**Background**

A firm rents guided vehicles to warehouses for seasonal peaks. The vehicles move from site to site, over floors that nobody has checked and with little care between hires. The firm needs a steerable drive wheel: one module that carries, drives and steers its share of a vehicle. It will buy 600 a year. This is a middle-priced product. Cost matters, but so does a vehicle that stops in a customer's busiest week.

**Goals**

- Carry 500 kg on a wheel of 150 mm, the size of the vehicle's other wheels.
- Travel at 0.9 m/s or more. Give 45 N m at the wheel continuously and 114 N m for 3 s.
- Steer at least 100° each way at 90°/s or more, with 95 N m continuously.
- Withstand 2,000 steering swings a day.
- When power is lost, brake by itself and hold the 500 kg on a 5% ramp.
- Find straight ahead by itself after power-up.
- Let the wheel be changed with the module in the vehicle and without opening its drive.

**Constraints**

- The module bolts up against the chassis, whose underside is 222 mm above the floor. Five M8 screws sit, from the steering axis, at (±90, -90), (±97, 0) and (0, -97) mm.
- Footprint at most 230 x 230 mm, and at most 180 mm above the mounting face. Swinging parts stay within 110 mm of the steering axis and at least 10 mm off the floor.
- Mass at most 25 kg, so that it can be lifted out.
- Side force at the floor: 1,500 N.
- The vehicle's 48 V drives give 750 W for traction (20 A, 46 A for 3 s) and 200 W for steering (5.5 A, 11 A for 3 s). 24 V and 5 V are available.
- Some customers add their own steering-angle sensor, with a 26 mm pilot and three M4 screws on a 50 mm circle.
- Indoors, 5 to 40 °C, dusty. The vehicle must meet ISO 3691-4.

---

**What the floor does to the wheel**

The wheel carries 500 x 9.81 = 4.9 kN. The peak torque pushes with 114 / 0.075 = 1,520 N, and a bend adds 1,500 N sideways. Together that is 2,136 N at the floor.

Turning on the spot scrubs the tread. With friction of 0.7 and 36 mm of contact width, that takes about 0.7 x 4,905 x 0.036 / 4 = 31 N m, so 95 N m leaves room for dirt and floor joints. Holding on the ramp takes 0.05 x 4,905 x 0.075 = 18 N m.

**Keeping every cable still**

The obvious layout hangs the traction motor on the swivelling part. Its leads then flex 2,000 times a day, or a slip ring has to carry 46 A. Both wear out in rental use. A motor inside the wheel has the same problem.

I fix the traction motor to the mounting plate, upright on the steering axis, and let its pinion reach down through the steering bearing. The gears swivel round it, and no lead crosses a joint. The price is a coupling: steering 90° with the rotor held rolls the wheel 90 / 22.5 = 4°, about 5 mm at the floor. The vehicle's controller has to correct that.

**From 3,000 rpm to an axle beside the tread**

A 750 W motor gives 2.4 N m at 20 A and about 5.52 N m at 46 A. With 92% assumed for the gears, 114 N m needs a ratio of at least 22.45. A speed of 0.9 m/s allows at most 26. I take 22.5: 12 and 60 teeth, then 10 and 45.

A shaft straight down the steering axis would hit the wheel. The spur pair, module 1.25, moves it 45 mm sideways, where it passes beside the tread to a bevel pair. A worm would turn the corner too, but at 70% efficiency it gives only 5.5 x 22.5 x 0.7 = 87 N m.

The bevels are module 2.1 with straight teeth, which an ordinary mill can cut. They will be louder than spiral ones. At peak they carry 114 / 0.0406 = 2.8 kN at the middle of the face. I estimate 1,190 MPa on the flanks at 50 N m and 1,790 at the peak, still to be tested. All four traction gears are 16MnCr5, case hardened.

The motor pinion sits on the plate's side and the spur wheel on the swivel's. Their joint backlash of 0.2 mm lets the centres close by 0.2 / (2 tan 20°) = 0.27 mm before they bind.

**An axle held from one side**

The tread's middle lies on the steering axis, so drive force does not steer the wheel. The housing stands on one side only, and a 68 mm boss reaches into the hollow hub. It holds two 32005 taper bearings back to back. The wheel's load line passes through the outer one, so weight hardly bends the axle. In a bend the side force adds 1,500 x 0.075 / 0.028 = 4.0 kN to it, with about 28 mm between the bearings' load centres. Its catalogue rating is near 27 kN, three times the sum. Tooth force and preload are left out, so its life is still to be calculated.

The hub is ductile iron, held by six M5 screws and a dowel. The tread is TPU, moulded round the rim. A crown of 135 mm on the rim keeps it 7.5 mm thick, which moulds without voids, and the tread wraps that crown by 4 mm on each side, which keys it.

**A steering bearing that must not lift**

The floor forces act 198.5 mm below the balls and tilt the swivel with 2,136 x 0.1985 = 424 N m. Divided by the 4.9 kN load, that is 86 mm, outside the 58 mm radius of the balls, so a plain thrust bearing would open. A pair of bearings on a central tube takes height, and only 72 mm lie between tread and mounting face.

I use a four-point ring: 36 balls of 8 mm on a 116 mm circle. Weight and tilt load the worst ball with 4,905 / 36 + 4 x 424 / (36 x 0.116) = 540 N along the axis, or 770 N at its 45° contact; the push across the ring adds to that. The steering teeth are cut on the outer ring itself.

**Steering from the corner**

The ring has 110 teeth of module 1.5 and the pinion 26, on 102 mm centres. At the middle of an edge, a 60 mm drive would reach 132 mm from the axis, outside the footprint. In the corner it reaches 102 mm along x and along y.

A 200 W motor gives 0.64 N m. Two planetary stages, 8 and 5 to 1, share one internal gear. The total is 40 x 110 / 26 = 169. With 88% assumed, that gives 0.64 x 169 x 0.88 = 95 N m at 106°/s. At 11 A it is 190 N m, and the ring's teeth carry 190 / 0.0825 = 2.3 kN.

The customer's sensor gets a seat in the next corner, also 102 mm from the steering axis.

**Stopping, and knowing where straight ahead is**

A spring-applied 4 N m brake sits on the traction motor's shaft, where it is worth 4 x 22.5 = 90 N m at the wheel. Each motor has a magnet on its shaft end and a sensor board above it.

The steering motor turns 169 times per steering turn, so its encoder cannot tell straight ahead. A small inductive switch looks down on the swivelling lid. It sees a groove at positive angles and metal at negative ones, so it says which way home lies, and home is the edge between them.

**Casting, bar and extrusion for 600 sets**

The housing and lid are sand cast in ductile iron. The housing parts on its plane of symmetry with 1° of draft, and one core forms its gear rooms. A die would not pay at this volume. Each pair of bearing seats is bored in one set-up.

The plate is laser cut from 8 mm S355. One bore in it centres both motor and bearing ring. Motor bodies are sawn from 6063 extrusion; shafts and the steering bearing's two rings are turned.

**Building it and opening it again**

The upright shaft goes into the housing as a set, with a shim in it for the pinion's depth, and its retainer is screwed down through holes in the spur wheel. Axle, bevel wheel and side cover follow, with a shim for the backlash. Then come lid, steering bearing, plate, traction motor, steering drive and wheel. The housing is filled with semi-fluid grease up to its level plug.

In service the wheel comes off outward after six screws. A 12 mm hole in the plate reaches the ring's eight screws, one at a time as the swivel turns. Three of them need a turn past ±120°, which no stop or cable prevents.

**Check against the brief**

- 500 kg on a 150 mm wheel: not shown yet. Pressure on tread and raceways is to be worked out, tread heating and raceway life to be tested.
- Speed: met, 133 rpm or 1.05 m/s against 0.9.
- Wheel torque: 50 N m continuous and 114 peak by calculation. The peak has no margin; to be tested. If it fails, the ratio must rise, at most to 26.
- Steering: range met at ±120° (100 asked), speed met at 106°/s (90 asked). The 95 N m also has no margin; to be tested. A total ratio of up to 200 could mend a shortfall.
- 2,000 swings a day: no lead moves; wear of teeth and seals to be tested.
- Ramp: met, 90 N m against 18. Braking to ISO 3691-4 is to be tested in the vehicle.
- Straight ahead: met, the switch reaches 1.5 mm; metal lies at 0.75, the groove's floor at 2.75.
- Wheel change: met, six screws from outside.
- Sensor seat, mounting holes and supply: met, 26 mm and three M4 on 50; five 9 mm holes as given; 20 and 5.5 A, at peak 46 and 11.
- Size: met, 210 x 210 mm (230) and 160.2 mm (180) above the mounting face; 97 mm swing radius (110), 13 mm off the floor (10), so tread wear and squash may take 3.
- Side force: included in the tilting load above; to be tested, also for lift at the plate's +y edge, which has no chassis screws. The plate's bending must be worked out first.
- Mass: about 20 kg, to be weighed.
- Dust and temperature: gearbox and bearing are sealed, the motors' seams have no gaskets yet; to be tested.
- Cost: not costed; needs quotes for 600 a year.

Weak spots still open:

- The steering teeth run open in the dust and need a guard.
- Steering has no brake, so the angle is free when power is off, and no hard stop, so the controller must limit it. Whether ISO 3691-4 calls for a brake here must be settled.
- Only 2 mm separate tread and housing leg, 2.5 mm tread and head, and 1.8 mm the tread's edge and the rounded corner between them, so strapping or grit can jam there. The casting needs wider gaps or a scraper.
- There is no suspension; the chassis must keep the wheel on the floor. The firm must be asked whether it does.

design.py (build123d, millimetres) builds the pieces and their assembly, and ends with product, the parts list, where each made piece names the folder of its shop programs. Its other words: bodies: what moves as one, the first standing still; joins: how the copies of a body hold; joints: a tree, each at 0 in the pose drawn; couples: gears, screws, belts and cables; cables: drawn only; order: each copy with the way it comes from, and how far; show: about six seconds of the product at work; stands: false if it is held, hung or bolted down; mounted: what a wall, door or bench holds; planet: wheels on a carrier; part_of: the larger machine; carries: the load of its use; yearly: how many are made in a year; spec: the ratings, loads, sizes and flows of such a product; drives: what moves each axis; tools: tool points with their payload. Part 1 of 3:

FILE: design.py
"""Vertical steering drive wheel for guided vehicles: 500 kg, wheel 150, traction 750 W at 22.5:1, steering 200 W at 169:1."""

import functools
import math

from build123d import *


# Pieces on the steering axis and on the steering drive's axis have z = 0 at the plate's top.
# The housing, the bevel shaft's pieces and the axle's pieces have z = 0 at the axle's centre, the last with z along the axle.
# In an outline a third number breaks the corner: a chamfer, or a radius if it is negative; four numbers are an arc's end and middle.


def polar(radius, angle, centre=(0, 0)):
    return centre[0] + radius * math.cos(math.radians(angle)), centre[1] + radius * math.sin(math.radians(angle))


def circle_of(radius, count, first=0):
    return [polar(radius, first + 360 * k / count) for k in range(count)]


def pinwheel(x, y):
    return [(x, y), (-y, x), (-x, -y), (y, -x)]


def both_sides(*points):
    return [(x, side * y) for x, y in points for side in (1, -1)]


def ring(bore, outside, z0, z1, edge=0.3):
    return [(bore / 2, z0, edge), (outside / 2, z0, edge), (outside / 2, z1, edge), (bore / 2, z1, edge)]


def fluted(size, land, flute_r, edge_r):
    """A motor's square section with a flute in each corner."""
    quarters = zip(pinwheel(size / 2, land), pinwheel(land, land), pinwheel(land, size / 2))
    return [p for a, b, c in quarters for p in ((*a, -edge_r), (*b, -flute_r), (*c, -edge_r))]


# ---- Fits and standards
PILOT, SLIP, BOND = 0.06, 0.03, 0.05  # play on the diameter: a spigot, a hub, a bonded seat
K5, SNUG, TIGHT = 0.01, 0.02, 0.03  # interference on the diameter: a bearing's turning ring, a pin or small hub, a large hub
SEAL_FIT, LIP_FIT = 0.2, 0.4  # the same: a seal's seat, its lip
NIP = 0.3  # a cap that clamps two bearing cups stands this far off its seat, since each cup may be 0.12 narrow
LEAD = 0.5  # lead-in chamfer
DRAFT = 1
PITCH = {2: 0.4, 3: 0.5, 4: 0.7, 5: 0.8, 6: 1}
CLEAR = {2: 2.4, 3: 3.4, 4: 4.5, 5: 5.5, 6: 6.6}
HEAD = {2: (3.8, 1.5), 3: (5.5, 2.5), 4: (7, 3), 5: (8.5, 4), 6: (10, 5)}  # ISO 4762: head and key
SUNK = 2.24  # ISO 10642: head over thread
KEY = {5: (5, 3, 2.3), 6: (6, 3.5, 2.8), 8: (7, 4, 3.3)}  # DIN 6885: height, depth in the shaft, depth in the hub
BALL_BEARING = {"6204": (20, 47, 14), "6001": (12, 28, 8), "695": (5, 13, 4)}
TAPER_BEARING = {"32005": (25, 47, 15, 11.5, 15), "30202": (15, 35, 11.75, 10, 11)}  # ISO 355: d, D, T, C, B
GASKET_T, GASKET_GAP = 0.25, 0.2  # as cut, and as squeezed

# ---- Axes
WHEEL_D, TREAD_W, TREAD_EDGE, HUB_D = 150, 42, 3, 121
PLATE, PLATE_T, PLATE_R, UNDER_PLATE = 210, 8, 10, 214
AXLE_Z, DECK_Z = WHEEL_D / 2, UNDER_PLATE + PLATE_T
STEER_RANGE = 120

# ---- Gears: module, teeth, profile shift, pressure angle, backlash
RING_GEAR = (1.5, 110, 0, 20, 0.08)
STEERING_PINION = (1.5, 26, 0, 20, 0.08)
MOTOR_PINION = (1.25, 12, 0.35, 20, 0.1)
SPUR_WHEEL = (1.25, 60, -0.35, 20, 0.1)  # the pair's backlash lets the spigots between motor and housing close its centres by 0.27
INTERNAL_GEAR = (0.5, 84, 0, 25, -0.03)
FIRST_SUN, FIRST_PLANET = (0.5, 12, 0, 25, 0.03), (0.5, 36, 0, 25, 0.03)
SECOND_SUN, SECOND_PLANET = (0.5, 21, 0.5, 25, 0.03), (0.5, 31, 0, 25, 0.03)
# Bevel pair: contact ratio 1.35; 1190 MPa on the flanks at the rated 50 N m and 1790 at 114, where the case bears 1500 for life and 2400 briefly
BEVEL_M, BEVEL_PINION_N, BEVEL_WHEEL_N, BEVEL_ANGLE = 2.1, 10, 45, 22.5
BEVEL_SHIFT, BEVEL_ADDENDUM, BEVEL_BACKLASH = 0.35, 0.95, 0.16
BEVEL_HEEL, BEVEL_TOE = BEVEL_M * BEVEL_WHEEL_N / 2, 34  # the wheel's radii


def tip_r(gear):
    return gear[0] * (gear[1] / 2 + 1 + gear[2])


def centres(a, b, sign=1):
    return a[0] * (a[1] + sign * b[1]) / 2


def bevel_cone(teeth):
    """Pitch, tip and working depth angles of the bevel pinion or wheel, in radians."""
    shift = BEVEL_SHIFT if teeth == BEVEL_PINION_N else -BEVEL_SHIFT
    pitch, length = math.atan2(teeth, BEVEL_PINION_N + BEVEL_WHEEL_N - teeth), math.hypot(BEVEL_PINION_N, BEVEL_WHEEL_N) / 2
    return pitch, pitch + math.atan((BEVEL_ADDENDUM + shift) / length), pitch - math.atan((BEVEL_ADDENDUM - shift) / length)


STEER_AT = polar(centres(RING_GEAR, STEERING_PINION), 45)
LAY_X = -centres(MOTOR_PINION, SPUR_WHEEL)

# ---- Mounting plate
CORNER_PITCH, EDGE_PITCH, CHASSIS_D = 180, 194, 9  # for M8
CHASSIS_HOLES = [(-CORNER_PITCH / 2, -CORNER_PITCH / 2), (CORNER_PITCH / 2, -CORNER_PITCH / 2), (EDGE_PITCH / 2, 0), (-EDGE_PITCH / 2, 0), (0, -EDGE_PITCH / 2)]
SENSOR_AT, SENSOR_D = (-STEER_AT[0], STEER_AT[1]), 26  # seat of the optional angle sensor
SENSOR_SCREWS = [polar(25, 15 + 120 * k, SENSOR_AT) for k in range(3)]
RING_SCREWS, RING_SEAT_Z, RING_SINK_D = circle_of(70, 8, 22.5), -18.5, 9.5
ACCESS_AT, ACCESS_D = RING_SCREWS[4], 12
PLATE_SCREWS, PLATE_SINK_D, PLATE_SINK = circle_of(48, 4), 9, 5.5
HOME_R, HOME_ANGLE, HOME_HOLE_D = 48, 164, 14  # the hole takes a box spanner
HOME_D, HOME_PITCH, HOME_L, HOME_TAP, HOME_PLUG = 5, 0.5, 32, 8, (8, 10)  # plug: diameter, length
HOME_AT, HOME_GAP = polar(HOME_R, HOME_ANGLE), 1.5 * HOME_PITCH  # screwed down onto the lid, then back by a turn and a half
MOTOR_PILOT, MOTOR_SCREWS = 70, circle_of(45, 4, 45)  # 80 frame servo flange
REDUCER_PILOT, REDUCER_SCREWS = 50, circle_of(35, 4, 45)  # 60 frame reducer flange

# ---- Slewing bearing
RING_Z, SKIRT_D, SKIRT_Z = (-38, -11), 156, -29
RACE_R, RACE_Z, BALL_D, BALLS, ARCH_R = 58, -23.5, 8, 36, 4.3
INNER_D, INNER_BORE, INNER_Z, RING_BORE = 114, 60, (-35.5, -PLATE_T), 118
SLEW_SEAL_D, SLEW_SEAL_H, SLEW_SEAL_Z = 124, 3, (-35, -14)  # both lips point up: the lower holds the grease, the upper lets the spent grease out
FILL_ANGLE, FILL_D, FILL_PIN_R, FILL_PIN_D, FILL_RELIEF = 22.5, 10, 40, 4, 0.3
INNER_TAP = {5: 19, 6: 10}
PLATE_STRETCH = 8  # the plate screws' threads begin this deep in the ring, so that each stretches over two diameters
AIR_WAY_ANGLE, AIR_WAY_W, AIR_WAY_Z = 112.5, 4, INNER_Z[1] - 1.5  # leads the breather's air out under the plate
GREASE_R, GREASE_ANGLE, GREASE_WAY_D, GREASE_TAP, GREASE_HOLE_D = 48, 200, 2.5, 8, 10  # DIN 3405 M6
GREASE_AT, GREASE_DEPTH = polar(GREASE_R, GREASE_ANGLE), INNER_Z[1] - RACE_Z + 2


def race(side, land):
    """A gothic arch from one land to the other, touching the balls at 45 degrees. side: 1 in the outer ring, -1 in the inner."""
    off = (ARCH_R - BALL_D / 2 - 0.01) / math.sqrt(2)
    first, last = math.acos((abs(land - RACE_R) + off) / ARCH_R), math.asin(off / ARCH_R)

    def at(angle, up):
        return RACE_R + side * (ARCH_R * math.cos(angle) - off), RACE_Z + up * side * (ARCH_R * math.sin(angle) - off)

    return [at(first, 1), (*at(last, 1), *at((first + last) / 2, 1)), (*at(first, -1), *at((first + last) / 2, -1))]


INNER_RING = [(INNER_BORE / 2, INNER_Z[0], LEAD), (INNER_D / 2, INNER_Z[0], 1), *race(-1, INNER_D / 2), (INNER_D / 2, INNER_Z[1], 1),
              ((MOTOR_PILOT - PILOT) / 2, INNER_Z[1]), ((MOTOR_PILOT - PILOT) / 2, INNER_Z[1] + 3, LEAD), (INNER_BORE / 2, INNER_Z[1] + 3, LEAD)]
TOOTHED_RING = [(SLEW_SEAL_D / 2, RING_Z[0], LEAD), (SKIRT_D / 2, RING_Z[0], LEAD), (SKIRT_D / 2, SKIRT_Z), (tip_r(RING_GEAR), SKIRT_Z), (tip_r(RING_GEAR), RING_Z[1]),
                (SLEW_SEAL_D / 2, RING_Z[1], LEAD), (SLEW_SEAL_D / 2, SLEW_SEAL_Z[1]), (RING_BORE / 2, SLEW_SEAL_Z[1]), *race(1, RING_BORE / 2),
                (RING_BORE / 2, SLEW_SEAL_Z[0] + SLEW_SEAL_H), (SLEW_SEAL_D / 2, SLEW_SEAL_Z[0] + SLEW_SEAL_H)]
FILLING_PLUG = [(0, INNER_BORE / 2), ((FILL_D - SLIP) / 2, INNER_BORE / 2, LEAD), ((FILL_D - SLIP) / 2, INNER_D / 2 - FILL_RELIEF), (0, INNER_D / 2 - FILL_RELIEF)]

# ---- Lid and housing
LID_D, LID_Z, LID_SPIGOT_Z = 154, (-44, RING_Z[0]), -36
LID_BOSS_D, LID_BOSS_Z, LID_HOLE_D, LID_SINK_D = 58, -23, 34, 12
BREATHER_AT, BREATHER_D, BREATHER_L, BREATHER_TAP = (25, 0), 5, 4, 6  # on the lid's boss, out of the spur wheel's throw
# The home switch is over a groove at every positive steering angle and over metal at every negative one: it tells which way home lies, and home is its one edge
TRACK_W, TRACK_Z = 8, LID_Z[1]
TRACK_ENDS = (HOME_ANGLE - math.degrees(TRACK_W / 2 / HOME_R), HOME_ANGLE - STEER_RANGE - 10)
INPUT_SEAL, AXLE_SEAL = (30, 42, 7), (32, 42, 7)  # DIN 3760
NOSE_R, HEAD_Z, HEAD_BACK, BULGE_R = 50, 78, -73, 49.5
HOUSING_TOP = DECK_Z + LID_Z[0] - GASKET_GAP - AXLE_Z
LEG_FRONT, LEG_BACK, THROAT_R, SUMP_DROP, SUMP_BACK, BARREL_R, BARREL_BLEND, CAST_R = -23, -71.5, 7, 12, -68.5, 56, 15, 2
BOSS_D, BOSS_END, BOSS_INNER = 68, 3, (62, -34)
O_RING, O_RING_SEAT = (47, 1.8), (51.4, 1.2)  # bore and cord; diameter and depth, which leave the cord room when narrow cups take up the carrier's nip
CHAMBER_R, CHAMBER_Y, CHAMBER_FLOOR = 40.5, 38, 84
BEVEL_ROOM_R, BEVEL_ROOM_X, OPENING_D, OPENING_X = 46, -30, 95.5, -51
PASSAGE_X, PASSAGE_Y = (-58, -31), (24, 37)
CORED_AXLE_D, CORED_LAY_D = 38, 26
AXLE_SHOULDER_D, LAY_SHOULDER_D, RETAINER_SEAT_D = 43.5, 31.5, 58
LID_SCREWS, LID_TAP = both_sides((31, 31), (-32, 44), (-64, 42)), 15
DOWELS, DOWEL_D, DOWEL_L, DOWEL_DEPTH = [(44, 0), (-15, 44)], 5, 14, 8.5
COVER_X, COVER_T, COVER_D, COVER_SEAT_D = -67.5, 3.5, 112, 114
COVER_SCREWS = both_sides(*(polar(52, 90 + a) for a in (66, 24, -50)))  # on the axle's x (down) and y
COVER_PAD, COVER_TAP = (88, 3), 9.5
PLUG_D, PLUG_L, PLUG_HEAD, DRAIN_AT = 10, 8, (14, 3), (35, 0)  # DIN 908 M10x1
FILL_AT, FILL_SEAT = (-94, 0), (15, LAY_X - BULGE_R + 2)  # filled until it runs out here, the grease stands 3 up the spur teeth
RETAINER_SCREWS, CARRIER_SCREWS, SUNK_TAP = circle_of(22.5, 4, 45), circle_of(28.5, 6, 30), 9

BULGE_Y = math.sqrt(BULGE_R**2 - (HEAD_BACK - LAY_X) ** 2)
LID_X = -math.sqrt((LID_D / 2) ** 2 - NOSE_R**2)


def head_back():
    """The head's plan from its +y corner round the spur wheel's bulge to its -y corner."""
    corner = HEAD_BACK + (NOSE_R - BULGE_Y) * math.tan(math.radians(2 * DRAFT))
    return [(corner, NOSE_R, -CAST_R), (HEAD_BACK, BULGE_Y), (HEAD_BACK, -BULGE_Y, LAY_X - BULGE_R, 0), (corner, -NOSE_R, -CAST_R)]


HEAD_PLAN = [(0, -NOSE_R), (0, NOSE_R, NOSE_R, 0), *head_back()]
LID_PLAN = [(LID_X, -NOSE_R), (LID_X, NOSE_R, LID_D / 2, 0), *head_back()]
CHAMBER_X = LAY_X + math.sqrt(CHAMBER_R**2 - CHAMBER_Y**2)
CHAMBER_PLAN = [(0, -CHAMBER_Y), (0, CHAMBER_Y, CHAMBER_Y, 0), (CHAMBER_X, CHAMBER_Y), (CHAMBER_X, -CHAMBER_Y, LAY_X - CHAMBER_R, 0)]
COVER_Z, CARRIER_FACE = COVER_X - GASKET_GAP, BOSS_END + NIP
SIDE_COVER = [(0, COVER_Z - COVER_T - COVER_PAD[1]), (COVER_PAD[0] / 2, COVER_Z - COVER_T - COVER_PAD[1], 1), (COVER_PAD[0] / 2, COVER_Z - COVER_T), (COVER_D / 2, COVER_Z - COVER_T, LEAD),
              (COVER_D / 2, COVER_Z), ((OPENING_D - 0.3) / 2, COVER_Z), ((OPENING_D - 0.3) / 2, COVER_Z + 2.5, LEAD), (OPENING_D / 2 - 4, COVER_Z + 2.5), (OPENING_D / 2 - 4, COVER_Z), (0, COVER_Z)]

# ---- Bevel shaft: two 30202 back to back
LAY_D, LAY_CUP_D, LAY_T, LAY_C, LAY_B = TAPER_BEARING["30202"]
LAY_CUPS = (62, 72)  # the cups' back faces
LAY_COLLAR, LAY_FLOOR, LAY_TOP = LAY_CUPS[0] - LAY_T, LAY_CUPS[0] - LAY_C, LAY_CUPS[1] + LAY_C
SPUR_HUB, SPUR_Z, SPUR_SEAT, SPUR_BORE, LAY_THREAD, LAY_END = LAY_CUPS[1] + LAY_T, (86.5, 98.5), 95, 14, 12, 101.5
SPUR_KEY = (5, 10, 89.5)  # width, length, middle
SPUR_ACCESS_D = 10  # the retainer's screws go in through the wheel's web
DEPTH_SHIM = 0.5  # picked to set the pinion's mounting distance
PINION_BACK, RETAINER_SEAT = LAY_COLLAR - DEPTH_SHIM, LAY_TOP - NIP
LAY_JOURNAL, SPUR_JOURNAL = LAY_D + K5, SPUR_BORE + SNUG  # the pressed hub holds 50 N m without its key; the peak is 25
LAY_RELIEF = (10.5, SPUR_SEAT - 0.2, SPUR_SEAT + 1.6)  # the thread's undercut: diameter, from, to
PINION_SLOPE, WHEEL_SLOPE = math.tan(bevel_cone(BEVEL_PINION_N)[1]), 1 / math.tan(bevel_cone(BEVEL_WHEEL_N)[1])
BEVEL_SHAFT = [(0, BEVEL_TOE), (BEVEL_TOE * PINION_SLOPE, BEVEL_TOE), (BEVEL_HEEL * PINION_SLOPE, BEVEL_HEEL), (BEVEL_HEEL * PINION_SLOPE, PINION_BACK, 0.3), (LAY_JOURNAL / 2, PINION_BACK),
               (LAY_JOURNAL / 2, SPUR_HUB - 0.5, 0.3), (SPUR_JOURNAL / 2, SPUR_HUB - 0.5), (SPUR_JOURNAL / 2, LAY_RELIEF[1], 0.3), (LAY_RELIEF[0] / 2, LAY_RELIEF[1]),
               (LAY_RELIEF[0] / 2, LAY_RELIEF[2]), (LAY_THREAD / 2, LAY_RELIEF[2]), (LAY_THREAD / 2, LAY_END, 0.7), (0, LAY_END)]
SPUR_BLANK = [(SPUR_BORE / 2, SPUR_HUB, 0.3), (11, SPUR_HUB), (11, SPUR_Z[0]), (tip_r(SPUR_WHEEL), SPUR_Z[0]), (tip_r(SPUR_WHEEL), SPUR_Z[1]), (30.5, SPUR_Z[1]), (28.5, SPUR_SEAT), (SPUR_BORE / 2, SPUR_SEAT, 0.3)]
LAY_CUP_SPACER = ring(29, LAY_CUP_D - 0.1, *LAY_CUPS)
LAY_CONE_SPACER = ring(LAY_D + 0.1, 19, LAY_COLLAR + LAY_B, SPUR_HUB - LAY_B)  # ground to suit its pair of bearings, like the axle's
RETAINER_D, RETAINER_T = 56, 7  # its screws draw it over the nip, so it is stiff enough to stay flat
RETAINER = ring(LAY_SHOULDER_D, RETAINER_D, LAY_TOP, LAY_TOP + RETAINER_T)
SPUR_RECESS_D, SPUR_RECESS_TOP, SPUR_RECESS_R = (LAY_SHOULDER_D - 2.5, RETAINER_D + 3), LAY_TOP + RETAINER_T + 1, 1  # the spur wheel's underside clears the retainer
SPUR_RECESS = [(SPUR_RECESS_D[0] / 2, SPUR_Z[0]), (SPUR_RECESS_D[1] / 2, SPUR_Z[0]), (SPUR_RECESS_D[1] / 2, SPUR_RECESS_TOP, -SPUR_RECESS_R), (SPUR_RECESS_D[0] / 2, SPUR_RECESS_TOP, -SPUR_RECESS_R)]

# ---- Axle: two 32005 back to back
AXLE_D, AXLE_CUP_D, AXLE_T, AXLE_C, _ = TAPER_BEARING["32005"]
AXLE_CUPS = (-18, -12)
AXLE_FLOOR, AXLE_COLLAR, SHIM_Z = AXLE_CUPS[0] - AXLE_C, AXLE_CUPS[1] + AXLE_T, AXLE_CUPS[0] - AXLE_T - 1
CARRIER_Z, AXLE_FLANGE_D, AXLE_FLANGE_Z = 11.5, 64, (12.5, 20.5)
BEVEL_BORE, BEVEL_HUB_D, BEVEL_SEAT, BEVEL_WEB, BEVEL_BACK, AXLE_THREAD, AXLE_END = 24, 38, -59, -56.5, -64.5, 20, -66.5
AXLE_KEY, BEVEL_GROOVE, TOE_TIP = (8, 22, -45.5), 27, LAY_X - BEVEL_TOE * WHEEL_SLOPE
AXLE_JOURNAL, BEVEL_JOURNAL = AXLE_D + K5, BEVEL_BORE + TIGHT  # the pressed hub holds 190 N m without its key; the peak is 114

# ---- Wheel
HUB_FACE, HUB_FLAT_R, HUB_STEP, HUB_PILOT = 30.5, 46, (48, 26.5), 28
WHEEL_SCREWS, WHEEL_SINK_D, WHEEL_SINK = circle_of(25, 6, -7), 9, 6
HUB_ROOM = (106, 13)
CROWN_D, TREAD_SKIRT = 135, 4  # the tread wraps a crown on the rim, which keys it and leaves it a wall that moulds without voids
WHEEL_DOWEL_HOLES, WHEEL_DOWEL, WHEEL_DOWEL_IN_HUB = circle_of(25, 6, 23), (6, 10), 5  # the hub goes on in any of its six positions
WHEEL_DOWEL_AT, WHEEL_DOWEL_DEPTH = WHEEL_DOWEL_HOLES[0], WHEEL_DOWEL[1] - WHEEL_DOWEL_IN_HUB + 0.3
CROWN_Z = TREAD_W / 2 - TREAD_SKIRT
RIM = [(HUB_D / 2, -TREAD_W / 2), (HUB_D / 2, -CROWN_Z, -1), (CROWN_D / 2, -CROWN_Z, -2), (CROWN_D / 2, CROWN_Z, -2), (HUB_D / 2, CROWN_Z, -1), (HUB_D / 2, TREAD_W / 2)]

AXLE = [(0, AXLE_END), (AXLE_THREAD / 2, AXLE_END, 0.7), (AXLE_THREAD / 2, BEVEL_SEAT + 2), (BEVEL_JOURNAL / 2, BEVEL_SEAT + 2, LEAD), (BEVEL_JOURNAL / 2, SHIM_Z + 0.2),
        (AXLE_JOURNAL / 2, SHIM_Z + 0.2, 0.3), (AXLE_JOURNAL / 2, AXLE_COLLAR), (AXLE_SEAL[0] / 2, AXLE_COLLAR, LEAD), (AXLE_SEAL[0] / 2, AXLE_FLANGE_Z[0], -0.8), (AXLE_FLANGE_D / 2, AXLE_FLANGE_Z[0], LEAD),
        (AXLE_FLANGE_D / 2, AXLE_FLANGE_Z[1], LEAD), ((HUB_PILOT - PILOT) / 2, AXLE_FLANGE_Z[1]), ((HUB_PILOT - PILOT) / 2, HUB_FACE, LEAD), (0, HUB_FACE)]
BEVEL_BLANK = [(BEVEL_BORE / 2, BEVEL_SEAT, LEAD), (BEVEL_HUB_D / 2 + 1, BEVEL_SEAT, -1), (BEVEL_HUB_D / 2 + 1, BEVEL_BACK, LEAD), (BEVEL_HEEL, BEVEL_BACK, 1), (BEVEL_HEEL, LAY_X - BEVEL_HEEL * WHEEL_SLOPE),
               (BEVEL_TOE, TOE_TIP), (BEVEL_GROOVE - 3, TOE_TIP), (BEVEL_HUB_D / 2, TOE_TIP + 5), (BEVEL_HUB_D / 2, SHIM_Z, 1), (BEVEL_BORE / 2, SHIM_Z, LEAD)]
AXLE_CUP_SPACER = ring(40, AXLE_CUP_D - 0.1, *AXLE_CUPS)
AXLE_CONE_SPACER = ring(AXLE_D + 0.1, 30, *AXLE_CUPS)
SEAL_CARRIER = [(AXLE_SHOULDER_D / 2, AXLE_CUPS[1] + AXLE_C), ((AXLE_CUP_D - PILOT) / 2, AXLE_CUPS[1] + AXLE_C, 0.3), ((AXLE_CUP_D - PILOT) / 2, CARRIER_FACE), (BOSS_D / 2, CARRIER_FACE, 0.3), (BOSS_D / 2, CARRIER_Z, 0.3),
                (AXLE_SEAL[1] / 2, CARRIER_Z, LEAD), (AXLE_SEAL[1] / 2, CARRIER_Z - AXLE_SEAL[2]), (18, CARRIER_Z - AXLE_SEAL[2]), (18, AXLE_COLLAR), (AXLE_SHOULDER_D / 2, AXLE_COLLAR)]
HUB = [(HUB_PILOT / 2, AXLE_FLANGE_Z[1], 1), (AXLE_FLANGE_D / 2 + 3, AXLE_FLANGE_Z[1]), (HUB_ROOM[0] / 2, HUB_ROOM[1], -4), (HUB_ROOM[0] / 2, -TREAD_W / 2, 1), *RIM,
       (*HUB_STEP, -2), (HUB_FLAT_R, HUB_FACE, -3), (HUB_PILOT / 2, HUB_FACE, LEAD)]
TREAD = [(WHEEL_D / 2, -TREAD_W / 2, TREAD_EDGE), (WHEEL_D / 2, TREAD_W / 2, TREAD_EDGE), *RIM[::-1]]

# ---- Traction motor
FRAME, FRAME_R, FLANGE_T, MOTOR_TOP, CAP_TOP, MOTOR_EDGE = 80, 7, 9, 130, 160.2, 1.5
MOTOR_SECTION = fluted(FRAME, MOTOR_SCREWS[0][0] - FRAME_R, FRAME_R, MOTOR_EDGE)
MOTOR_FLANGE_PLAN = [(*p, -FRAME_R) for p in pinwheel(FRAME / 2, FRAME / 2)]
MOTOR_TIES, WINDOW_W, WINDOW_H = pinwheel(35.5, 20.8), 9, 6
BODY_TOP, BODY_BORE, TIE_TAP = 109, 70, 8.5  # with the flush seam under the rear shield
STATOR = (72, 42, 26, 70, 7.5, 10)  # outside, bore, stack from and to, end windings below and above
SLOT_MOUTH = 2  # the stators' slots open into the bore, and the wire is wound in through them
ROTOR_BORE, FRONT_BEARING_Z, REAR_BEARING_Z, SHIELD_PAD = 24, 3, 119, 131.5
BRAKE_D, BRAKE_Z, BRAKE_SCREWS, BRAKE_TAP = 62, (88, 91, 95, 99, 116), circle_of(26.5, 3), 8.5  # plate, disc, armature, magnet, top
BRAKE_SPRINGS, BRAKE_HUB, BRAKE_KEY = circle_of(26.5, 6, 30), (15, 24, 10.5), (5, 10, 93.5)  # hub: bore, flats, length
BRAKE_COIL, ARMATURE_BORE = (34, 46), (36, 26)  # coil: bore, outside; the armature narrows round the hub's nose to cover the magnet's inner pole
SHAFT_D, SHAFT_END, SHAFT_KEY = 19, -26, (6, 16, -15.5)
MAGNET, MAGNET_SINK, HOLDER_HEAD, HOLDER_STEM = (6, 2.5), 1.5, (9, 3), (6, 3)  # the holder keeps the steel shaft out of the magnet's field
WAVE_ROOM, SMALL_HOLE = 1.2, 19
BOARD_R, BOARD_FLAT, BOARD_T, BOARD_LIFT, BOARD_SCREWS, BOARD_TAP = 22, -13, 1.6, 4, circle_of(18, 4, -90)[:3], 7.5
HEADER_X, HEADER_PINS, HEADER_PITCH = -6, 8, 2  # Molex Micro-Latch
CAP_D, CAP_BORE, CAP_ROOF, CAP_EDGE, CAP_BLEND, CAP_FLANGE_T, CAP_PAD = 57, 52, 2.5, 2, 1, 4, (-31.5, 11)
CAP_SCREWS, CAP_TAP, CAP_SOCKET_Z, CAP_CORNER, CAP_PAD_TOP = both_sides((17, 27.5), (-17, 27.5)), 7, 148, 3, 156
CAP_PAD_X = -math.sqrt((CAP_D / 2) ** 2 - CAP_PAD[1] ** 2)
CAP_PLAN = [(CAP_PAD_X, -CAP_PAD[1]), (CAP_PAD_X, CAP_PAD[1], CAP_D / 2, 0), (*CAP_PAD, -3), (CAP_PAD[0], -CAP_PAD[1], -3)]
CAP_FLANGE_PLAN = [(29.7, 12.5, -3), (20.3, 23.5, -6.5), (20.3, 30.8, -3), (-20.3, 30.8, -3), (-20.3, 23.5, -6.5), (CAP_PAD[0], 13, -3)]
CAP_FLANGE_PLAN += [(x, -y, edge) for x, y, edge in CAP_FLANGE_PLAN[::-1]]
BRAKE_AT, AUX_AT = (-0.5, 51.5), (6.7, 69)  # sockets on the far face: y and z
BOX_Y, BOX_W, BOX_Z, BOX_T, BOX_R, BOX_EDGE = 2.3, 28, (42, BODY_TOP), 10, 1.5, 1
BOX_SCREWS, BOX_SINK, BOX_WALL, ROOM_R = [(12, 48), (-7.4, 67)], 2, 4, 3.2
POLE, POLE_L, POLE_HOOD, POLE_PIN = 7.9, 24.6, 8, 9.9  # a Powerpole 15/45 housing: square, length, mating length, retaining hole from its back
POWER_Z, POLE_YS = BODY_TOP + POLE_HOOD - POLE_L, [BOX_Y + k * POLE for k in (-1, 0, 1)]
POWER_SCREWS = [(BOX_Y + side * POLE / 2, POWER_Z + POLE_PIN) for side in (-1, 1)]
BOX_ROOMS = [(BRAKE_AT[0], 53.5, 14, 18, BOX_T - BOX_WALL), (4.5, 69, 15, 24, BOX_T - BOX_WALL), (BOX_Y, 95, 3 * POLE + 0.3, 40, POLE + 0.1)]  # y, z, wide, high, deep
LEAD_WINDOW = (BOX_Y, 79, 21, 17)  # y, z, wide, high
SOCKETS = {"brake": (12, BOX_WALL, 15, 10, 4), "aux": (8, BOX_WALL, 11, 9, 3), "encoder": (8, 5.5, 11, 8.5, 8), "steering": (12, 4.5, 14, 8, 4)}  # fine thread, its length, flats, height, poles
MOTOR_PINION_Z, SOCKET_Z, PINION_NECK_D, SOCKET_RELIEF = (-61, -48), (-30.5, -5), 12.5, (25, 2)
SOCKET_RECESS = (10, 0.5)  # the shaft's end stops on the ring round it

FRONT_BORE, FRONT_D, FRONT_W = BALL_BEARING["6204"]
SMALL_BORE, SMALL_D, SMALL_W = BALL_BEARING["6001"]
PINION_SEAT, FRONT_SEAT, SMALL_SEAT, ROTOR_SEAT, BRAKE_SEAT = SHAFT_D + TIGHT, FRONT_BORE + K5, SMALL_BORE + K5, ROTOR_BORE - BOND, BRAKE_HUB[0] - SLIP
SHAFT_TOP, HOLDER_HOLE = SHIELD_PAD - HOLDER_HEAD[1], HOLDER_STEM[1] + 0.5
CLIP_GROOVE = (14.3, BRAKE_Z[0] + BRAKE_HUB[2], BRAKE_Z[0] + BRAKE_HUB[2] + 1.1)  # DIN 471: diameter, from, to
TRACTION_FLANGE = [(11, -3, 0.3), ((MOTOR_PILOT - PILOT) / 2, -3, LEAD), ((MOTOR_PILOT - PILOT) / 2, 0), (FRAME * 0.7, 0), (FRAME * 0.7, FLANGE_T), ((STATOR[0] - PILOT) / 2, FLANGE_T),
                   ((STATOR[0] - PILOT) / 2, FLANGE_T + 3, LEAD), (28, FLANGE_T + 3), (28, FRONT_BEARING_Z + FRONT_W, LEAD), (FRONT_D / 2, FRONT_BEARING_Z + FRONT_W, LEAD), (FRONT_D / 2, FRONT_BEARING_Z),
                   (20, FRONT_BEARING_Z), (20, FRONT_BEARING_Z - 1.5), (11, FRONT_BEARING_Z - 1.5)]
TRACTION_BODY = [(STATOR[0] / 2, FLANGE_T, LEAD), (FRAME * 0.7, FLANGE_T), (FRAME * 0.7, BODY_TOP), (BODY_BORE / 2, BODY_TOP, LEAD), (BODY_BORE / 2, STATOR[3]), (STATOR[0] / 2, STATOR[3])]
TRACTION_SHIELD = [(BRAKE_D / 2 + 1, BODY_TOP - 2), ((BODY_BORE - PILOT) / 2, BODY_TOP - 2, LEAD), ((BODY_BORE - PILOT) / 2, BODY_TOP), (FRAME * 0.7, BODY_TOP), (FRAME * 0.7, MOTOR_TOP), ((CAP_BORE - 0.2) / 2, MOTOR_TOP),
                   ((CAP_BORE - 0.2) / 2, SHIELD_PAD, LEAD), (SMALL_HOLE / 2, SHIELD_PAD), (SMALL_HOLE / 2, REAR_BEARING_Z + SMALL_W + WAVE_ROOM), (SMALL_D / 2, REAR_BEARING_Z + SMALL_W + WAVE_ROOM),
                   (SMALL_D / 2, BRAKE_Z[4], LEAD), (BRAKE_D / 2 + 1, BRAKE_Z[4])]


def shaft_tail(shoulder, bearing_z, end):
    """A rotor shaft from the rear bearing's shoulder to its end."""
    return [(shoulder / 2, bearing_z, 0.3), (SMALL_SEAT / 2, bearing_z), (SMALL_SEAT / 2, end, LEAD), (0, end)]


TRACTION_SHAFT = [(0, SHAFT_END), (PINION_SEAT / 2, SHAFT_END, LEAD), (PINION_SEAT / 2, SOCKET_Z[1] + 0.5), (FRONT_SEAT / 2, SOCKET_Z[1] + 0.5, 0.3), (FRONT_SEAT / 2, FRONT_BEARING_Z + FRONT_W),
                  (13.5, FRONT_BEARING_Z + FRONT_W, 0.3), (13.5, STATOR[2]), (ROTOR_SEAT / 2, STATOR[2]), (ROTOR_SEAT / 2, STATOR[3] + 2, 1), (10, STATOR[3] + 2), (10, BRAKE_Z[0], 0.3), (BRAKE_SEAT / 2, BRAKE_Z[0]),
                  (BRAKE_SEAT / 2, CLIP_GROOVE[1]), (CLIP_GROOVE[0] / 2, CLIP_GROOVE[1]), (CLIP_GROOVE[0] / 2, CLIP_GROOVE[2]), (BRAKE_SEAT / 2, CLIP_GROOVE[2]), *shaft_tail(BRAKE_SEAT, REAR_BEARING_Z, SHAFT_TOP)]
MAGNET_HOLDER = [(0, -HOLDER_HEAD[1] - HOLDER_STEM[1]), ((HOLDER_STEM[0] - BOND) / 2, -HOLDER_HEAD[1] - HOLDER_STEM[1], 0.3), ((HOLDER_STEM[0] - BOND) / 2, -HOLDER_HEAD[1]), (HOLDER_HEAD[0] / 2, -HOLDER_HEAD[1]),
                 (HOLDER_HEAD[0] / 2, 0, 0.3), (MAGNET[0] / 2 + BOND, 0), (MAGNET[0] / 2 + BOND, -MAGNET_SINK), (0, -MAGNET_SINK)]
BRAKE_HUB_BLANK = [(BRAKE_HUB[0] / 2, BRAKE_Z[0], 0.3), (16, BRAKE_Z[0], 0.3), (16, BRAKE_Z[2]), (BRAKE_HUB[1] / 2 - 1, CLIP_GROOVE[1]), (BRAKE_HUB[0] / 2, CLIP_GROOVE[1], 0.3)]  # its nose centres the disc
MOTOR_PINION_BLANK = [(0, MOTOR_PINION_Z[0]), (tip_r(MOTOR_PINION), MOTOR_PINION_Z[0]), (tip_r(MOTOR_PINION), MOTOR_PINION_Z[1]), (PINION_NECK_D / 2, MOTOR_PINION_Z[1]), (PINION_NECK_D / 2, SOCKET_Z[0], -1),
                      (INPUT_SEAL[0] / 2, SOCKET_Z[0], 1), (INPUT_SEAL[0] / 2, SOCKET_Z[1], LEAD), (SHAFT_D / 2, SOCKET_Z[1], LEAD), (SHAFT_D / 2, SHAFT_END + SOCKET_RELIEF[1]),
                      (SOCKET_RELIEF[0] / 2, SHAFT_END + SOCKET_RELIEF[1]), (SOCKET_RELIEF[0] / 2, SHAFT_END), (SOCKET_RECESS[0] / 2, SHAFT_END),
                      (SOCKET_RECESS[0] / 2, SHAFT_END - SOCKET_RECESS[1]), (0, SHAFT_END - SOCKET_RECESS[1])]

# ---- Steering reducer: its output in two 30202 back to back
REDUCER, REDUCER_CORNER_D, REDUCER_FLANGE_T, REDUCER_SEAM, REDUCER_TOP = 60, 80, 8, 12.5, 60.5
PINION_Z, WASHER_D, WASHER_T = (-28.5, -12), 28, 5.5
OUT_D, OUT_CUP_D, OUT_T, OUT_C, OUT_B = TAPER_BEARING["30202"]
GUIDE_BORE, GUIDE_D, GUIDE_W = BALL_BEARING["695"]
OUT_MID, REDUCER_SPIGOT, INTERNAL_Z = 5, 45, (16.5, 50)
OUT_SEAL, OUT_NOSE_D, OUT_NOSE_Z, OUT_PILOT_Z = (22, 28, 4), 33, -11.3, -9.5
TIE_R, TIE_SEAT, TIE_SINK_D, REDUCER_DOWEL = 26.25, 7, 7.5, (3, 10)
REDUCER_TIES, REDUCER_DOWELS, REDUCER_DOWEL_DEPTH = circle_of(TIE_R, 4, 45), circle_of(TIE_R, 2), REDUCER_DOWEL[1] / 2 + 0.5
DOWEL_SLOT = (REDUCER_DOWEL[0] + SLIP, 1)  # width, and between centres along the radius: the spigot centres the internal gear, and the dowels take only its torque
PINION_BORE, PINION_KEY, END_TAP = 14, (5, 20, -17), 12.5
OUT_PLATE, FIRST_PLATE, SECOND_Z, FIRST_Z = (40, 17, 23.5), (34, 35.5, 41), (24, 35), (41.5, 49.5)
FIRST_CAGE, SECOND_CAGE = (5, 8, 8), (8, 11, 10)  # pin, outside, length; a second pin bends with 135 MPa at the peak torque
NEEDLE_PLAY = 0.03  # the pins are m6 dowels, so the needles' play is ground into the planets' bores
SUN_FLATS, SUN_SHANK, SUN_FLAT = 8, (4.5, 62), (1.75, 55.5, 5)  # flat: from the axis, middle, length
SECOND_PINS, FIRST_PINS = circle_of(centres(INTERNAL_GEAR, SECOND_PLANET, -1), 3), circle_of(centres(INTERNAL_GEAR, FIRST_PLANET, -1), 3)
OUT_FLOOR, OUT_TOP, OUT_CONES = OUT_MID - OUT_C, OUT_MID + OUT_C, (OUT_MID - OUT_T, OUT_MID + OUT_T)
PILOT_Z = REDUCER_TOP - 2.5
GUIDE_SEAT = GUIDE_BORE - SLIP  # the second sun's nose slides into its pilot bearing, and the sun centres itself between its planets
OUT_JOURNAL, PINION_JOURNAL = OUT_D + K5, PINION_BORE + SNUG  # the pressed hub holds 80 N m without its key; the peak is 45

REDUCER_FLANGE = [(OUT_SEAL[1] / 2, OUT_NOSE_Z, LEAD), (OUT_NOSE_D / 2, OUT_NOSE_Z, 0.3), (OUT_NOSE_D / 2, OUT_PILOT_Z), ((REDUCER_PILOT - PILOT) / 2, OUT_PILOT_Z, LEAD), ((REDUCER_PILOT - PILOT) / 2, 0),
                  (REDUCER_CORNER_D / 2, 0), (REDUCER_CORNER_D / 2, REDUCER_FLANGE_T), (REDUCER / 2, REDUCER_FLANGE_T), (REDUCER / 2, REDUCER_SEAM, 0.2), ((REDUCER_SPIGOT - PILOT) / 2, REDUCER_SEAM),
                  ((REDUCER_SPIGOT - PILOT) / 2, OUT_TOP - NIP, LEAD), (OUT_CUP_D / 2, OUT_TOP - NIP, LEAD), (OUT_CUP_D / 2, OUT_FLOOR), (LAY_SHOULDER_D / 2, OUT_FLOOR), (LAY_SHOULDER_D / 2, OUT_FLOOR - 1.3),
                  (OUT_SEAL[1] / 2 - 1, OUT_FLOOR - 1.3), (OUT_SEAL[1] / 2 - 1, OUT_NOSE_Z + OUT_SEAL[2]), (OUT_SEAL[1] / 2, OUT_NOSE_Z + OUT_SEAL[2])]
INTERNAL_TIP_R = INTERNAL_GEAR[0] * (INTERNAL_GEAR[1] / 2 - 0.9)
INTERNAL_BLANK = [(REDUCER_SPIGOT / 2, REDUCER_SEAM, 0.3), (REDUCER / 2, REDUCER_SEAM, 0.2), (REDUCER / 2, REDUCER_TOP, 0.2), (REDUCER_SPIGOT / 2, REDUCER_TOP, 0.3), (REDUCER_SPIGOT / 2, INTERNAL_Z[1]),
                  (INTERNAL_TIP_R, INTERNAL_Z[1]), (INTERNAL_TIP_R, INTERNAL_Z[0]), (REDUCER_SPIGOT / 2, INTERNAL_Z[0])]
BEARING_RING = ring(LAY_SHOULDER_D, REDUCER_SPIGOT - 0.4, OUT_TOP, INTERNAL_Z[0], 0)  # ground to suit, so that it clamps the cups as the reducer's seam closes
THRUST_RING = [(9, INTERNAL_Z[1]), ((REDUCER_SPIGOT - 0.2) / 2, INTERNAL_Z[1], LEAD), ((REDUCER_SPIGOT - 0.2) / 2, PILOT_Z, 0.3), (19, PILOT_Z), (19, INTERNAL_Z[1] + 2), (9, INTERNAL_Z[1] + 2)]
OUTPUT_CARRIER = [(0, PINION_Z[0] + 0.5), (PINION_JOURNAL / 2, PINION_Z[0] + 0.5, LEAD), (PINION_JOURNAL / 2, OUT_CONES[0] + 0.5), (OUT_JOURNAL / 2, OUT_CONES[0] + 0.5, 0.3), (OUT_JOURNAL / 2, OUT_CONES[1]), (10, OUT_CONES[1]),
                  (10, OUT_PLATE[1]), (OUT_PLATE[0] / 2, OUT_PLATE[1], 0.3), (OUT_PLATE[0] / 2, OUT_PLATE[2], 0.3), ((GUIDE_D - K5) / 2, OUT_PLATE[2], 0.3), ((GUIDE_D - K5) / 2, OUT_PLATE[2] - GUIDE_W), (5, OUT_PLATE[2] - GUIDE_W),
                  (5, OUT_PLATE[2] - GUIDE_W - 1), (0, OUT_PLATE[2] - GUIDE_W - 1)]
FIRST_CARRIER = ring(SUN_FLATS, *FIRST_PLATE)
SECOND_SUN_BLANK = [(0, OUT_PLATE[2] - GUIDE_W), (GUIDE_SEAT / 2, OUT_PLATE[2] - GUIDE_W, 0.3), (GUIDE_SEAT / 2, OUT_PLATE[2]), (3.5, OUT_PLATE[2]), (3.5, SECOND_Z[0]), (tip_r(SECOND_SUN), SECOND_Z[0]),
                    (tip_r(SECOND_SUN), FIRST_PLATE[1]), (4.7, FIRST_PLATE[1]), (4.7, FIRST_PLATE[2], 0.7), (0, FIRST_PLATE[2])]
FIRST_SUN_BLANK = [(0, FIRST_Z[0]), (tip_r(FIRST_SUN), FIRST_Z[0]), (tip_r(FIRST_SUN), INTERNAL_Z[1]), ((SUN_SHANK[0] - 0.02) / 2, INTERNAL_Z[1]), ((SUN_SHANK[0] - 0.02) / 2, SUN_SHANK[1], 0.3), (0, SUN_SHANK[1])]


def planet_blank(gear, cage, z):
    bore = cage[1] + NEEDLE_PLAY
    return [(bore / 2, z[0], 0.3), (tip_r(gear), z[0]), (tip_r(gear), z[1]), (bore / 2, z[1], 0.3)]


STEERING_PINION_BLANK = [(PINION_BORE / 2, PINION_Z[0], 0.3), (tip_r(STEERING_PINION), PINION_Z[0]), (tip_r(STEERING_PINION), PINION_Z[1]), (OUT_SEAL[0] / 2, PINION_Z[1]),
                         (OUT_SEAL[0] / 2, OUT_CONES[0], LEAD), (PINION_BORE / 2, OUT_CONES[0], 0.3)]
END_WASHER = [(SUNK * 5 / 2, PINION_Z[0] - WASHER_T), (WASHER_D / 2, PINION_Z[0] - WASHER_T, LEAD), (WASHER_D / 2, PINION_Z[0], 0.3), (CLEAR[5] / 2, PINION_Z[0]), (CLEAR[5] / 2, PINION_Z[0] - WASHER_T + (SUNK * 5 - CLEAR[5]) / 2)]

# ---- Steering motor
STEERING_TOP, STEERING_SECTION = 137.5, fluted(REDUCER, 19.5, 6.5, 1)
STEERING_BODY_Z, STEERING_BORE, SHIELD_Z = (REDUCER_TOP + SMALL_W, 114), 48, (112, 121, 123)  # with the flush seams at both ends of the body
RECESS_PLAN, SHIELD_PLAN, RECESS_TOP = fluted(56, 17.5, 7, 3), fluted(55.8, 17.4, 7, 3), SHIELD_Z[1] + 0.3  # the cover slips over the shield
STEERING_STATOR, STEERING_ROTOR_BORE, STEERING_SHAFT_END = (50, 28, 77.5, 105.5, 6, 5.5), 15, 52
STEERING_TIES, STEERING_TIE_SEAT, STEERING_TIE_SINK_D = pinwheel(25, 14.5), 65.5, 6
HOOD_SCREWS, HOOD_TAP, STEERING_SOCKET_Z = [(-9.5, 117.5), (9.5, 117.5)], 9, {"steering": 106, "encoder": 127}  # on the far face: y and z
HOOD_STRETCH = 2.5  # the threads begin this deep in the shield, so that each screw stretches over one and a half diameters
SPLICE_ROOM, SPLICE_TOP = [(*p, -2.2) for p in ((-25, -6.5), (-16, -6.5), (-16, 6.5), (-25, 6.5))], 117  # for the ends of the winding
STEERING_SHAFT_TOP = SHIELD_Z[2] - HOLDER_HEAD[1]
STEERING_FLANGE = [(11, PILOT_Z), ((REDUCER_SPIGOT - PILOT) / 2, PILOT_Z, LEAD), ((REDUCER_SPIGOT - PILOT) / 2, REDUCER_TOP), (REDUCER * 0.62, REDUCER_TOP), (REDUCER * 0.62, STEERING_BODY_Z[0]),
                   ((STEERING_STATOR[0] - PILOT) / 2, STEERING_BODY_Z[0]), ((STEERING_STATOR[0] - PILOT) / 2, STEERING_BODY_Z[0] + 2, LEAD), (SMALL_D / 2, STEERING_BODY_Z[0] + 2, LEAD), (SMALL_D / 2, REDUCER_TOP), (11, REDUCER_TOP)]
STEERING_BODY = [(STEERING_STATOR[0] / 2, STEERING_BODY_Z[0], LEAD), (REDUCER * 0.62, STEERING_BODY_Z[0]), (REDUCER * 0.62, STEERING_BODY_Z[1]), (STEERING_BORE / 2, STEERING_BODY_Z[1], LEAD),
                 (STEERING_BORE / 2, STEERING_STATOR[3]), (STEERING_STATOR[0] / 2, STEERING_STATOR[3])]
STEERING_SHIELD = [(SMALL_D / 2, SHIELD_Z[0], LEAD), ((STEERING_BORE - PILOT) / 2, SHIELD_Z[0], LEAD), ((STEERING_BORE - PILOT) / 2, STEERING_BODY_Z[1]), (REDUCER * 0.55, STEERING_BODY_Z[1]),
                   (REDUCER * 0.55, SHIELD_Z[1]), (STEERING_BORE / 2 - 0.5, SHIELD_Z[1]), (STEERING_BORE / 2 - 0.5, SHIELD_Z[2], 0.3), (SMALL_HOLE / 2, SHIELD_Z[2]),
                   (SMALL_HOLE / 2, SHIELD_Z[0] + SMALL_W + WAVE_ROOM), (SMALL_D / 2, SHIELD_Z[0] + SMALL_W + WAVE_ROOM)]
STEERING_COVER = [(STEERING_BORE / 2, STEERING_BODY_Z[1]), (REDUCER * 0.62, STEERING_BODY_Z[1]), (REDUCER * 0.62, STEERING_TOP), (0, STEERING_TOP), (0, STEERING_TOP - CAP_ROOF), (STEERING_BORE / 2, STEERING_TOP - CAP_ROOF)]
STEERING_SHAFT = [(0, STEERING_SHAFT_END), (SMALL_SEAT / 2, STEERING_SHAFT_END, LEAD), (SMALL_SEAT / 2, STEERING_BODY_Z[0]), (8.4, STEERING_BODY_Z[0], 0.3), (8.4, STEERING_STATOR[2]),
                  ((STEERING_ROTOR_BORE - BOND) / 2, STEERING_STATOR[2]), *shaft_tail(STEERING_ROTOR_BORE - BOND, SHIELD_Z[0], STEERING_SHAFT_TOP)]


# ---- Sketches and features that several pieces share
def corners(points):
    """An outline with its chamfers and radii worked out: each point with the middle of the arc that leads to it, or None."""
    out = []
    for before, point, after in zip(points[-1:] + points, points, points[1:] + points[:1]):
        if len(point) != 3:
            out.append((tuple(point[:2]), tuple(point[2:]) or None))
            continue
        here = Vector(point[:2])
        a, b = ((Vector(p[:2]) - here).normalized() for p in (before, after))
        half = math.radians(a.get_angle(b)) / 2
        back = point[2] if point[2] > 0 else -point[2] / math.tan(half)
        middle = here + (a + b).normalized() * -point[2] * (1 / math.sin(half) - 1)
        out += [(tuple(here + a * back)[:2], None), (tuple(here + b * back)[:2], tuple(middle)[:2] if point[2] < 0 else None)]
    return out

def outline(points, plane=Plane.XY):
    path = corners(points)
    with BuildSketch(plane) as sketch:
        with BuildLine():
            for (start, _), (end, middle) in zip(path[-1:] + path, path):
                if middle:
                    ThreePointArc(start, middle, end)
                elif math.dist(start, end) > 1e-6:
                    Line(start, end)
        make_face()
    return sketch.sketch


def turn(profile):
    revolve(outline(profile, Plane.XZ), Axis.Z)


def trim(plan, z0, z1):
    """Keeps what lies inside a plan."""
    extrude(outline(plan, Plane.XY.offset(z0)), z1 - z0, dir=(0, 0, 1), mode=Mode.INTERSECT)


def holes(plane, points, d, depth):
    """Round holes from a plane, against its normal."""
    with Locations(*(plane.location * Pos(*p) for p in points)):
        Cylinder(d / 2, depth, align=(Align.CENTER, Align.CENTER, Align.MAX), mode=Mode.SUBTRACT)


def tapped(plane, points, d, depth):
    """Blind threads, drilled three pitches deeper."""
    holes(plane, points, d, depth)
    holes(plane, points, d - PITCH[d], depth + 3 * PITCH[d])


def countersunk(plane, points, d, depth):
    holes(plane, points, CLEAR[d], depth)
    with Locations(*(plane.location * Pos(*p) for p in points)):
        Cone(d / 2, SUNK * d / 2, (SUNK - 1) * d / 2, align=(Align.CENTER, Align.CENTER, Align.MAX), mode=Mode.SUBTRACT)


def top(z):
    return Plane.XY.offset(z)


def under(z):
    return Plane((0, 0, z), (1, 0, 0), (0, 0, -1))


def flipped(points):
    """Points of the XY plane, as they lie on a plane that looks down."""
    return [(x, -y) for x, y in points]


def far_face(x):
    """A plane that looks along -x; its points are (-y, z)."""
    return Plane((x, 0, 0), (0, -1, 0), (-1, 0, 0))


def on_far_face(points):
    return [(-y, z) for y, z in points]


def keyseat(d, key):
    width, length, middle = key
    with BuildSketch(Plane.YZ.offset(d / 2 - KEY[width][1])) as seat:
        with Locations((0, middle)):
            SlotOverall(length, width, rotation=90)
    extrude(seat.sketch, d, mode=Mode.SUBTRACT)


def keyway(d, width, z0, z1):
    with Locations((0, 0, z0)):
        Box(d / 2 + KEY[width][2], width, z1 - z0, align=(Align.MIN, Align.CENTER, Align.MIN), mode=Mode.SUBTRACT)


def flank(gear, inner, outer, count=5):
    """Radius and half tooth angle (degrees) along an involute."""
    module, teeth, shift, angle, backlash = gear
    pressure = math.radians(angle)
    base = module * teeth / 2 * math.cos(pressure)
    half = (math.pi / 2 + 2 * shift * math.tan(pressure) - backlash / module) / teeth + math.tan(pressure) - pressure
    first, last = (math.sqrt(max((r / base) ** 2 - 1, 0)) for r in (inner, outer))
    rolls = [first + (last - first) * k / (count - 1) for k in range(count)]
    return [(base * math.hypot(1, t), math.degrees(half - t + math.atan(t))) for t in rolls]


def gap_outline(gear):
    """One flank of a gap on +x, as radius and angle from the inside out; an internal gear's gap has a tooth's shape."""
    if gear is INTERNAL_GEAR:
        return flank(gear, INTERNAL_TIP_R - 0.1, tip_r(gear) + 0.25 * gear[0])
    root = tip_r(gear) - 2.25 * gear[0]
    side = [(r, 180 / gear[1] - half) for r, half in flank(gear, root, tip_r(gear) + 0.1 * gear[0])]
    return [(root, side[0][1])] * (side[0][0] > root + 1e-6) + side


def cut_teeth(gear, z0, z1):
    """An outside gear has a tooth on +x, the internal gear a gap."""
    side = gap_outline(gear)
    with BuildSketch() as gap:
        with BuildLine():
            for way in (1, -1):
                Spline(*(polar(r, way * a) for r, a in side[-5:]))
                if len(side) > 5:
                    Line(*(polar(r, way * a) for r, a in side[:2]))
            for r, a in (side[0], side[-1]):
                ThreePointArc(polar(r, a), (r, 0), polar(r, -a))
        make_face()
    with BuildSketch(top(z0)) as gaps:
        with PolarLocations(0, gear[1], 0 if gear is INTERNAL_GEAR else 180 / gear[1]):
            add(gap.sketch)
    extrude(gaps.sketch, z1 - z0, dir=(0, 0, 1), mode=Mode.SUBTRACT)


def bevel_gap(teeth, count=7):
    """A gap at unit distance from the apex: its flank as half width and height, a spherical involute from the round root to past the tip, and the root's centre and radius. The wheel takes the backlash."""
    pitch, tip, working = bevel_cone(teeth)
    pressure = math.radians(BEVEL_ANGLE)
    base = math.asin(math.sin(pitch) * math.cos(pressure))
    shift, backlash = (BEVEL_SHIFT, 0) if teeth == BEVEL_PINION_N else (-BEVEL_SHIFT, BEVEL_BACKLASH)

    def unrolled(cone):
        return 0 if cone <= base else math.acos(math.cos(cone) / math.cos(base)) / math.sin(base) - math.acos(math.tan(base) / math.tan(cone))

    def at(cone):
        half = (math.pi / 2 - 2 * shift * math.tan(pressure) + backlash / BEVEL_M) / teeth - unrolled(pitch) + unrolled(cone)
        return (math.tan(cone) * math.sin(half), math.tan(cone) * math.cos(half)) if teeth == BEVEL_PINION_N else (math.tan(half), -1 / math.tan(cone) / math.cos(half))

    first = max(working, base)
    (w0, h0), (w1, h1) = at(first), at(first + 1e-4)
    centre = h0 + w0 * (w1 - w0) / (h1 - h0)
    return [at(first + (tip + 0.003 - first) * (k / (count - 1)) ** 1.5) for k in range(count)], centre, math.hypot(w0, h0 - centre)


def gap_section(plane, teeth, distance):
    side, centre, radius = bevel_gap(teeth)
    side = [(distance * h, distance * w) for w, h in side]
    (u0, v0), (u1, v1) = side[0], side[-1]
    with BuildSketch(plane) as sketch:
        with BuildLine():
            for way in (1, -1):
                Spline(*((u, way * v) for u, v in side))
            ThreePointArc((u0, v0), (distance * (centre - radius), 0), (u0, -v0))
            Polyline((u1, v1), (u1 + distance / 30, v1), (u1 + distance / 30, -v1), (u1, -v1))
        make_face()
    return sketch.sketch


def turned(profile):
    """A piece that is finished in the lathe."""
    with BuildPart() as piece:
        turn(profile)
    return piece.part


# ---- Plate and slewing bearing
def make_mounting_plate():
    with BuildPart() as piece:
        with BuildSketch():
            RectangleRounded(PLATE, PLATE, PLATE_R)
        extrude(amount=-PLATE_T)
        at_reducer = [(STEER_AT[0] + x, STEER_AT[1] + y) for x, y in REDUCER_SCREWS]
        for points, d in (([(0, 0)], MOTOR_PILOT), ([STEER_AT], REDUCER_PILOT), ([SENSOR_AT], SENSOR_D), ([ACCESS_AT], ACCESS_D), (CHASSIS_HOLES, CHASSIS_D),
                          (MOTOR_SCREWS, CLEAR[6]), (PLATE_SCREWS, CLEAR[5]), (SENSOR_SCREWS + at_reducer, 4), ([HOME_AT], HOME_HOLE_D), ([GREASE_AT], GREASE_HOLE_D)):
            holes(top(0), points, d, PLATE_T)
        holes(top(0), PLATE_SCREWS, PLATE_SINK_D, PLATE_SINK)
        chamfer([e for e in piece.edges().filter_by(GeomType.CIRCLE) if e.radius > REDUCER_PILOT / 2 - 1 and e.center().Z > -1], 0.3)
    return piece.part


def make_inner_ring():
    with BuildPart() as piece:
        turn(INNER_RING)
        tapped(top(INNER_Z[1]), PLATE_SCREWS, 5, INNER_TAP[5])
        holes(top(INNER_Z[1]), PLATE_SCREWS, CLEAR[5], PLATE_STRETCH)
        tapped(top(INNER_Z[1]), MOTOR_SCREWS, 6, INNER_TAP[6])
        holes(top(INNER_Z[1]), [HOME_AT], HOME_D, HOME_TAP)
        holes(top(INNER_Z[1] - HOME_TAP), [HOME_AT], CLEAR[HOME_D], INNER_Z[1] - INNER_Z[0])
        holes(top(INNER_Z[1]), [polar(FILL_PIN_R, FILL_ANGLE)], FILL_PIN_D - SNUG, INNER_Z[1] - INNER_Z[0])
        holes(top(INNER_Z[1]), [GREASE_AT], 6, GREASE_TAP)
        holes(top(INNER_Z[1]), [GREASE_AT], 6 - PITCH[6], GREASE_DEPTH)
        for angle, d, inward_to in ((FILL_ANGLE, FILL_D, INNER_BORE / 2 - 1), (GREASE_ANGLE, GREASE_WAY_D, GREASE_R)):
            holes(Plane((*polar(RACE_R, angle), RACE_Z), z_dir=(*polar(1, angle), 0)), [(0, 0)], d, RACE_R - inward_to)
        with Locations(Location((0, 0, AIR_WAY_Z), (0, 0, AIR_WAY_ANGLE))):
            Box(INNER_D, AIR_WAY_W, PLATE_T, align=(Align.MIN, Align.CENTER, Align.MIN), mode=Mode.SUBTRACT)
    return piece.part


def make_filling_plug():
    with BuildPart() as piece:
        turn(FILLING_PLUG)
        holes(Plane.XZ.offset(FILL_D), [(0, RACE_R - FILL_RELIEF)], BALL_D, 2 * FILL_D)
        holes(Plane.YZ.offset(FILL_D), [(0, FILL_PIN_R)], FILL_PIN_D, 2 * FILL_D)
    return piece.part


def make_toothed_ring():
    with BuildPart() as piece:
        turn(TOOTHED_RING)
        holes(top(RING_Z[1]), RING_SCREWS, CLEAR[5], RING_Z[1] - RING_Z[0])
        holes(top(RING_Z[1]), RING_SCREWS, RING_SINK_D, RING_Z[1] - RING_SEAT_Z)
        cut_teeth(RING_GEAR, SKIRT_Z, RING_Z[1])
    return piece.part


# ---- Gear housing
LID_BOSS = [(LID_HOLE_D / 2, LID_Z[0]), (SLEW_SEAL_D / 2 - PILOT / 2, LID_Z[0]), (SLEW_SEAL_D / 2 - PILOT / 2, LID_SPIGOT_Z, 0.3), (LID_BOSS_D / 2, LID_SPIGOT_Z), (LID_BOSS_D / 2, LID_BOSS_Z, 0.3),
            (INPUT_SEAL[1] / 2, LID_BOSS_Z, LEAD), (INPUT_SEAL[1] / 2, LID_BOSS_Z - INPUT_SEAL[2]), (LID_HOLE_D / 2, LID_BOSS_Z - INPUT_SEAL[2])]


def lid_face(point):
    """Where a screw's head lies: those beside the home switch's groove are sunk to its floor."""
    return LID_SPIGOT_Z if math.hypot(*point) < SLEW_SEAL_D / 2 and point[1] < 0 else LID_Z[1]
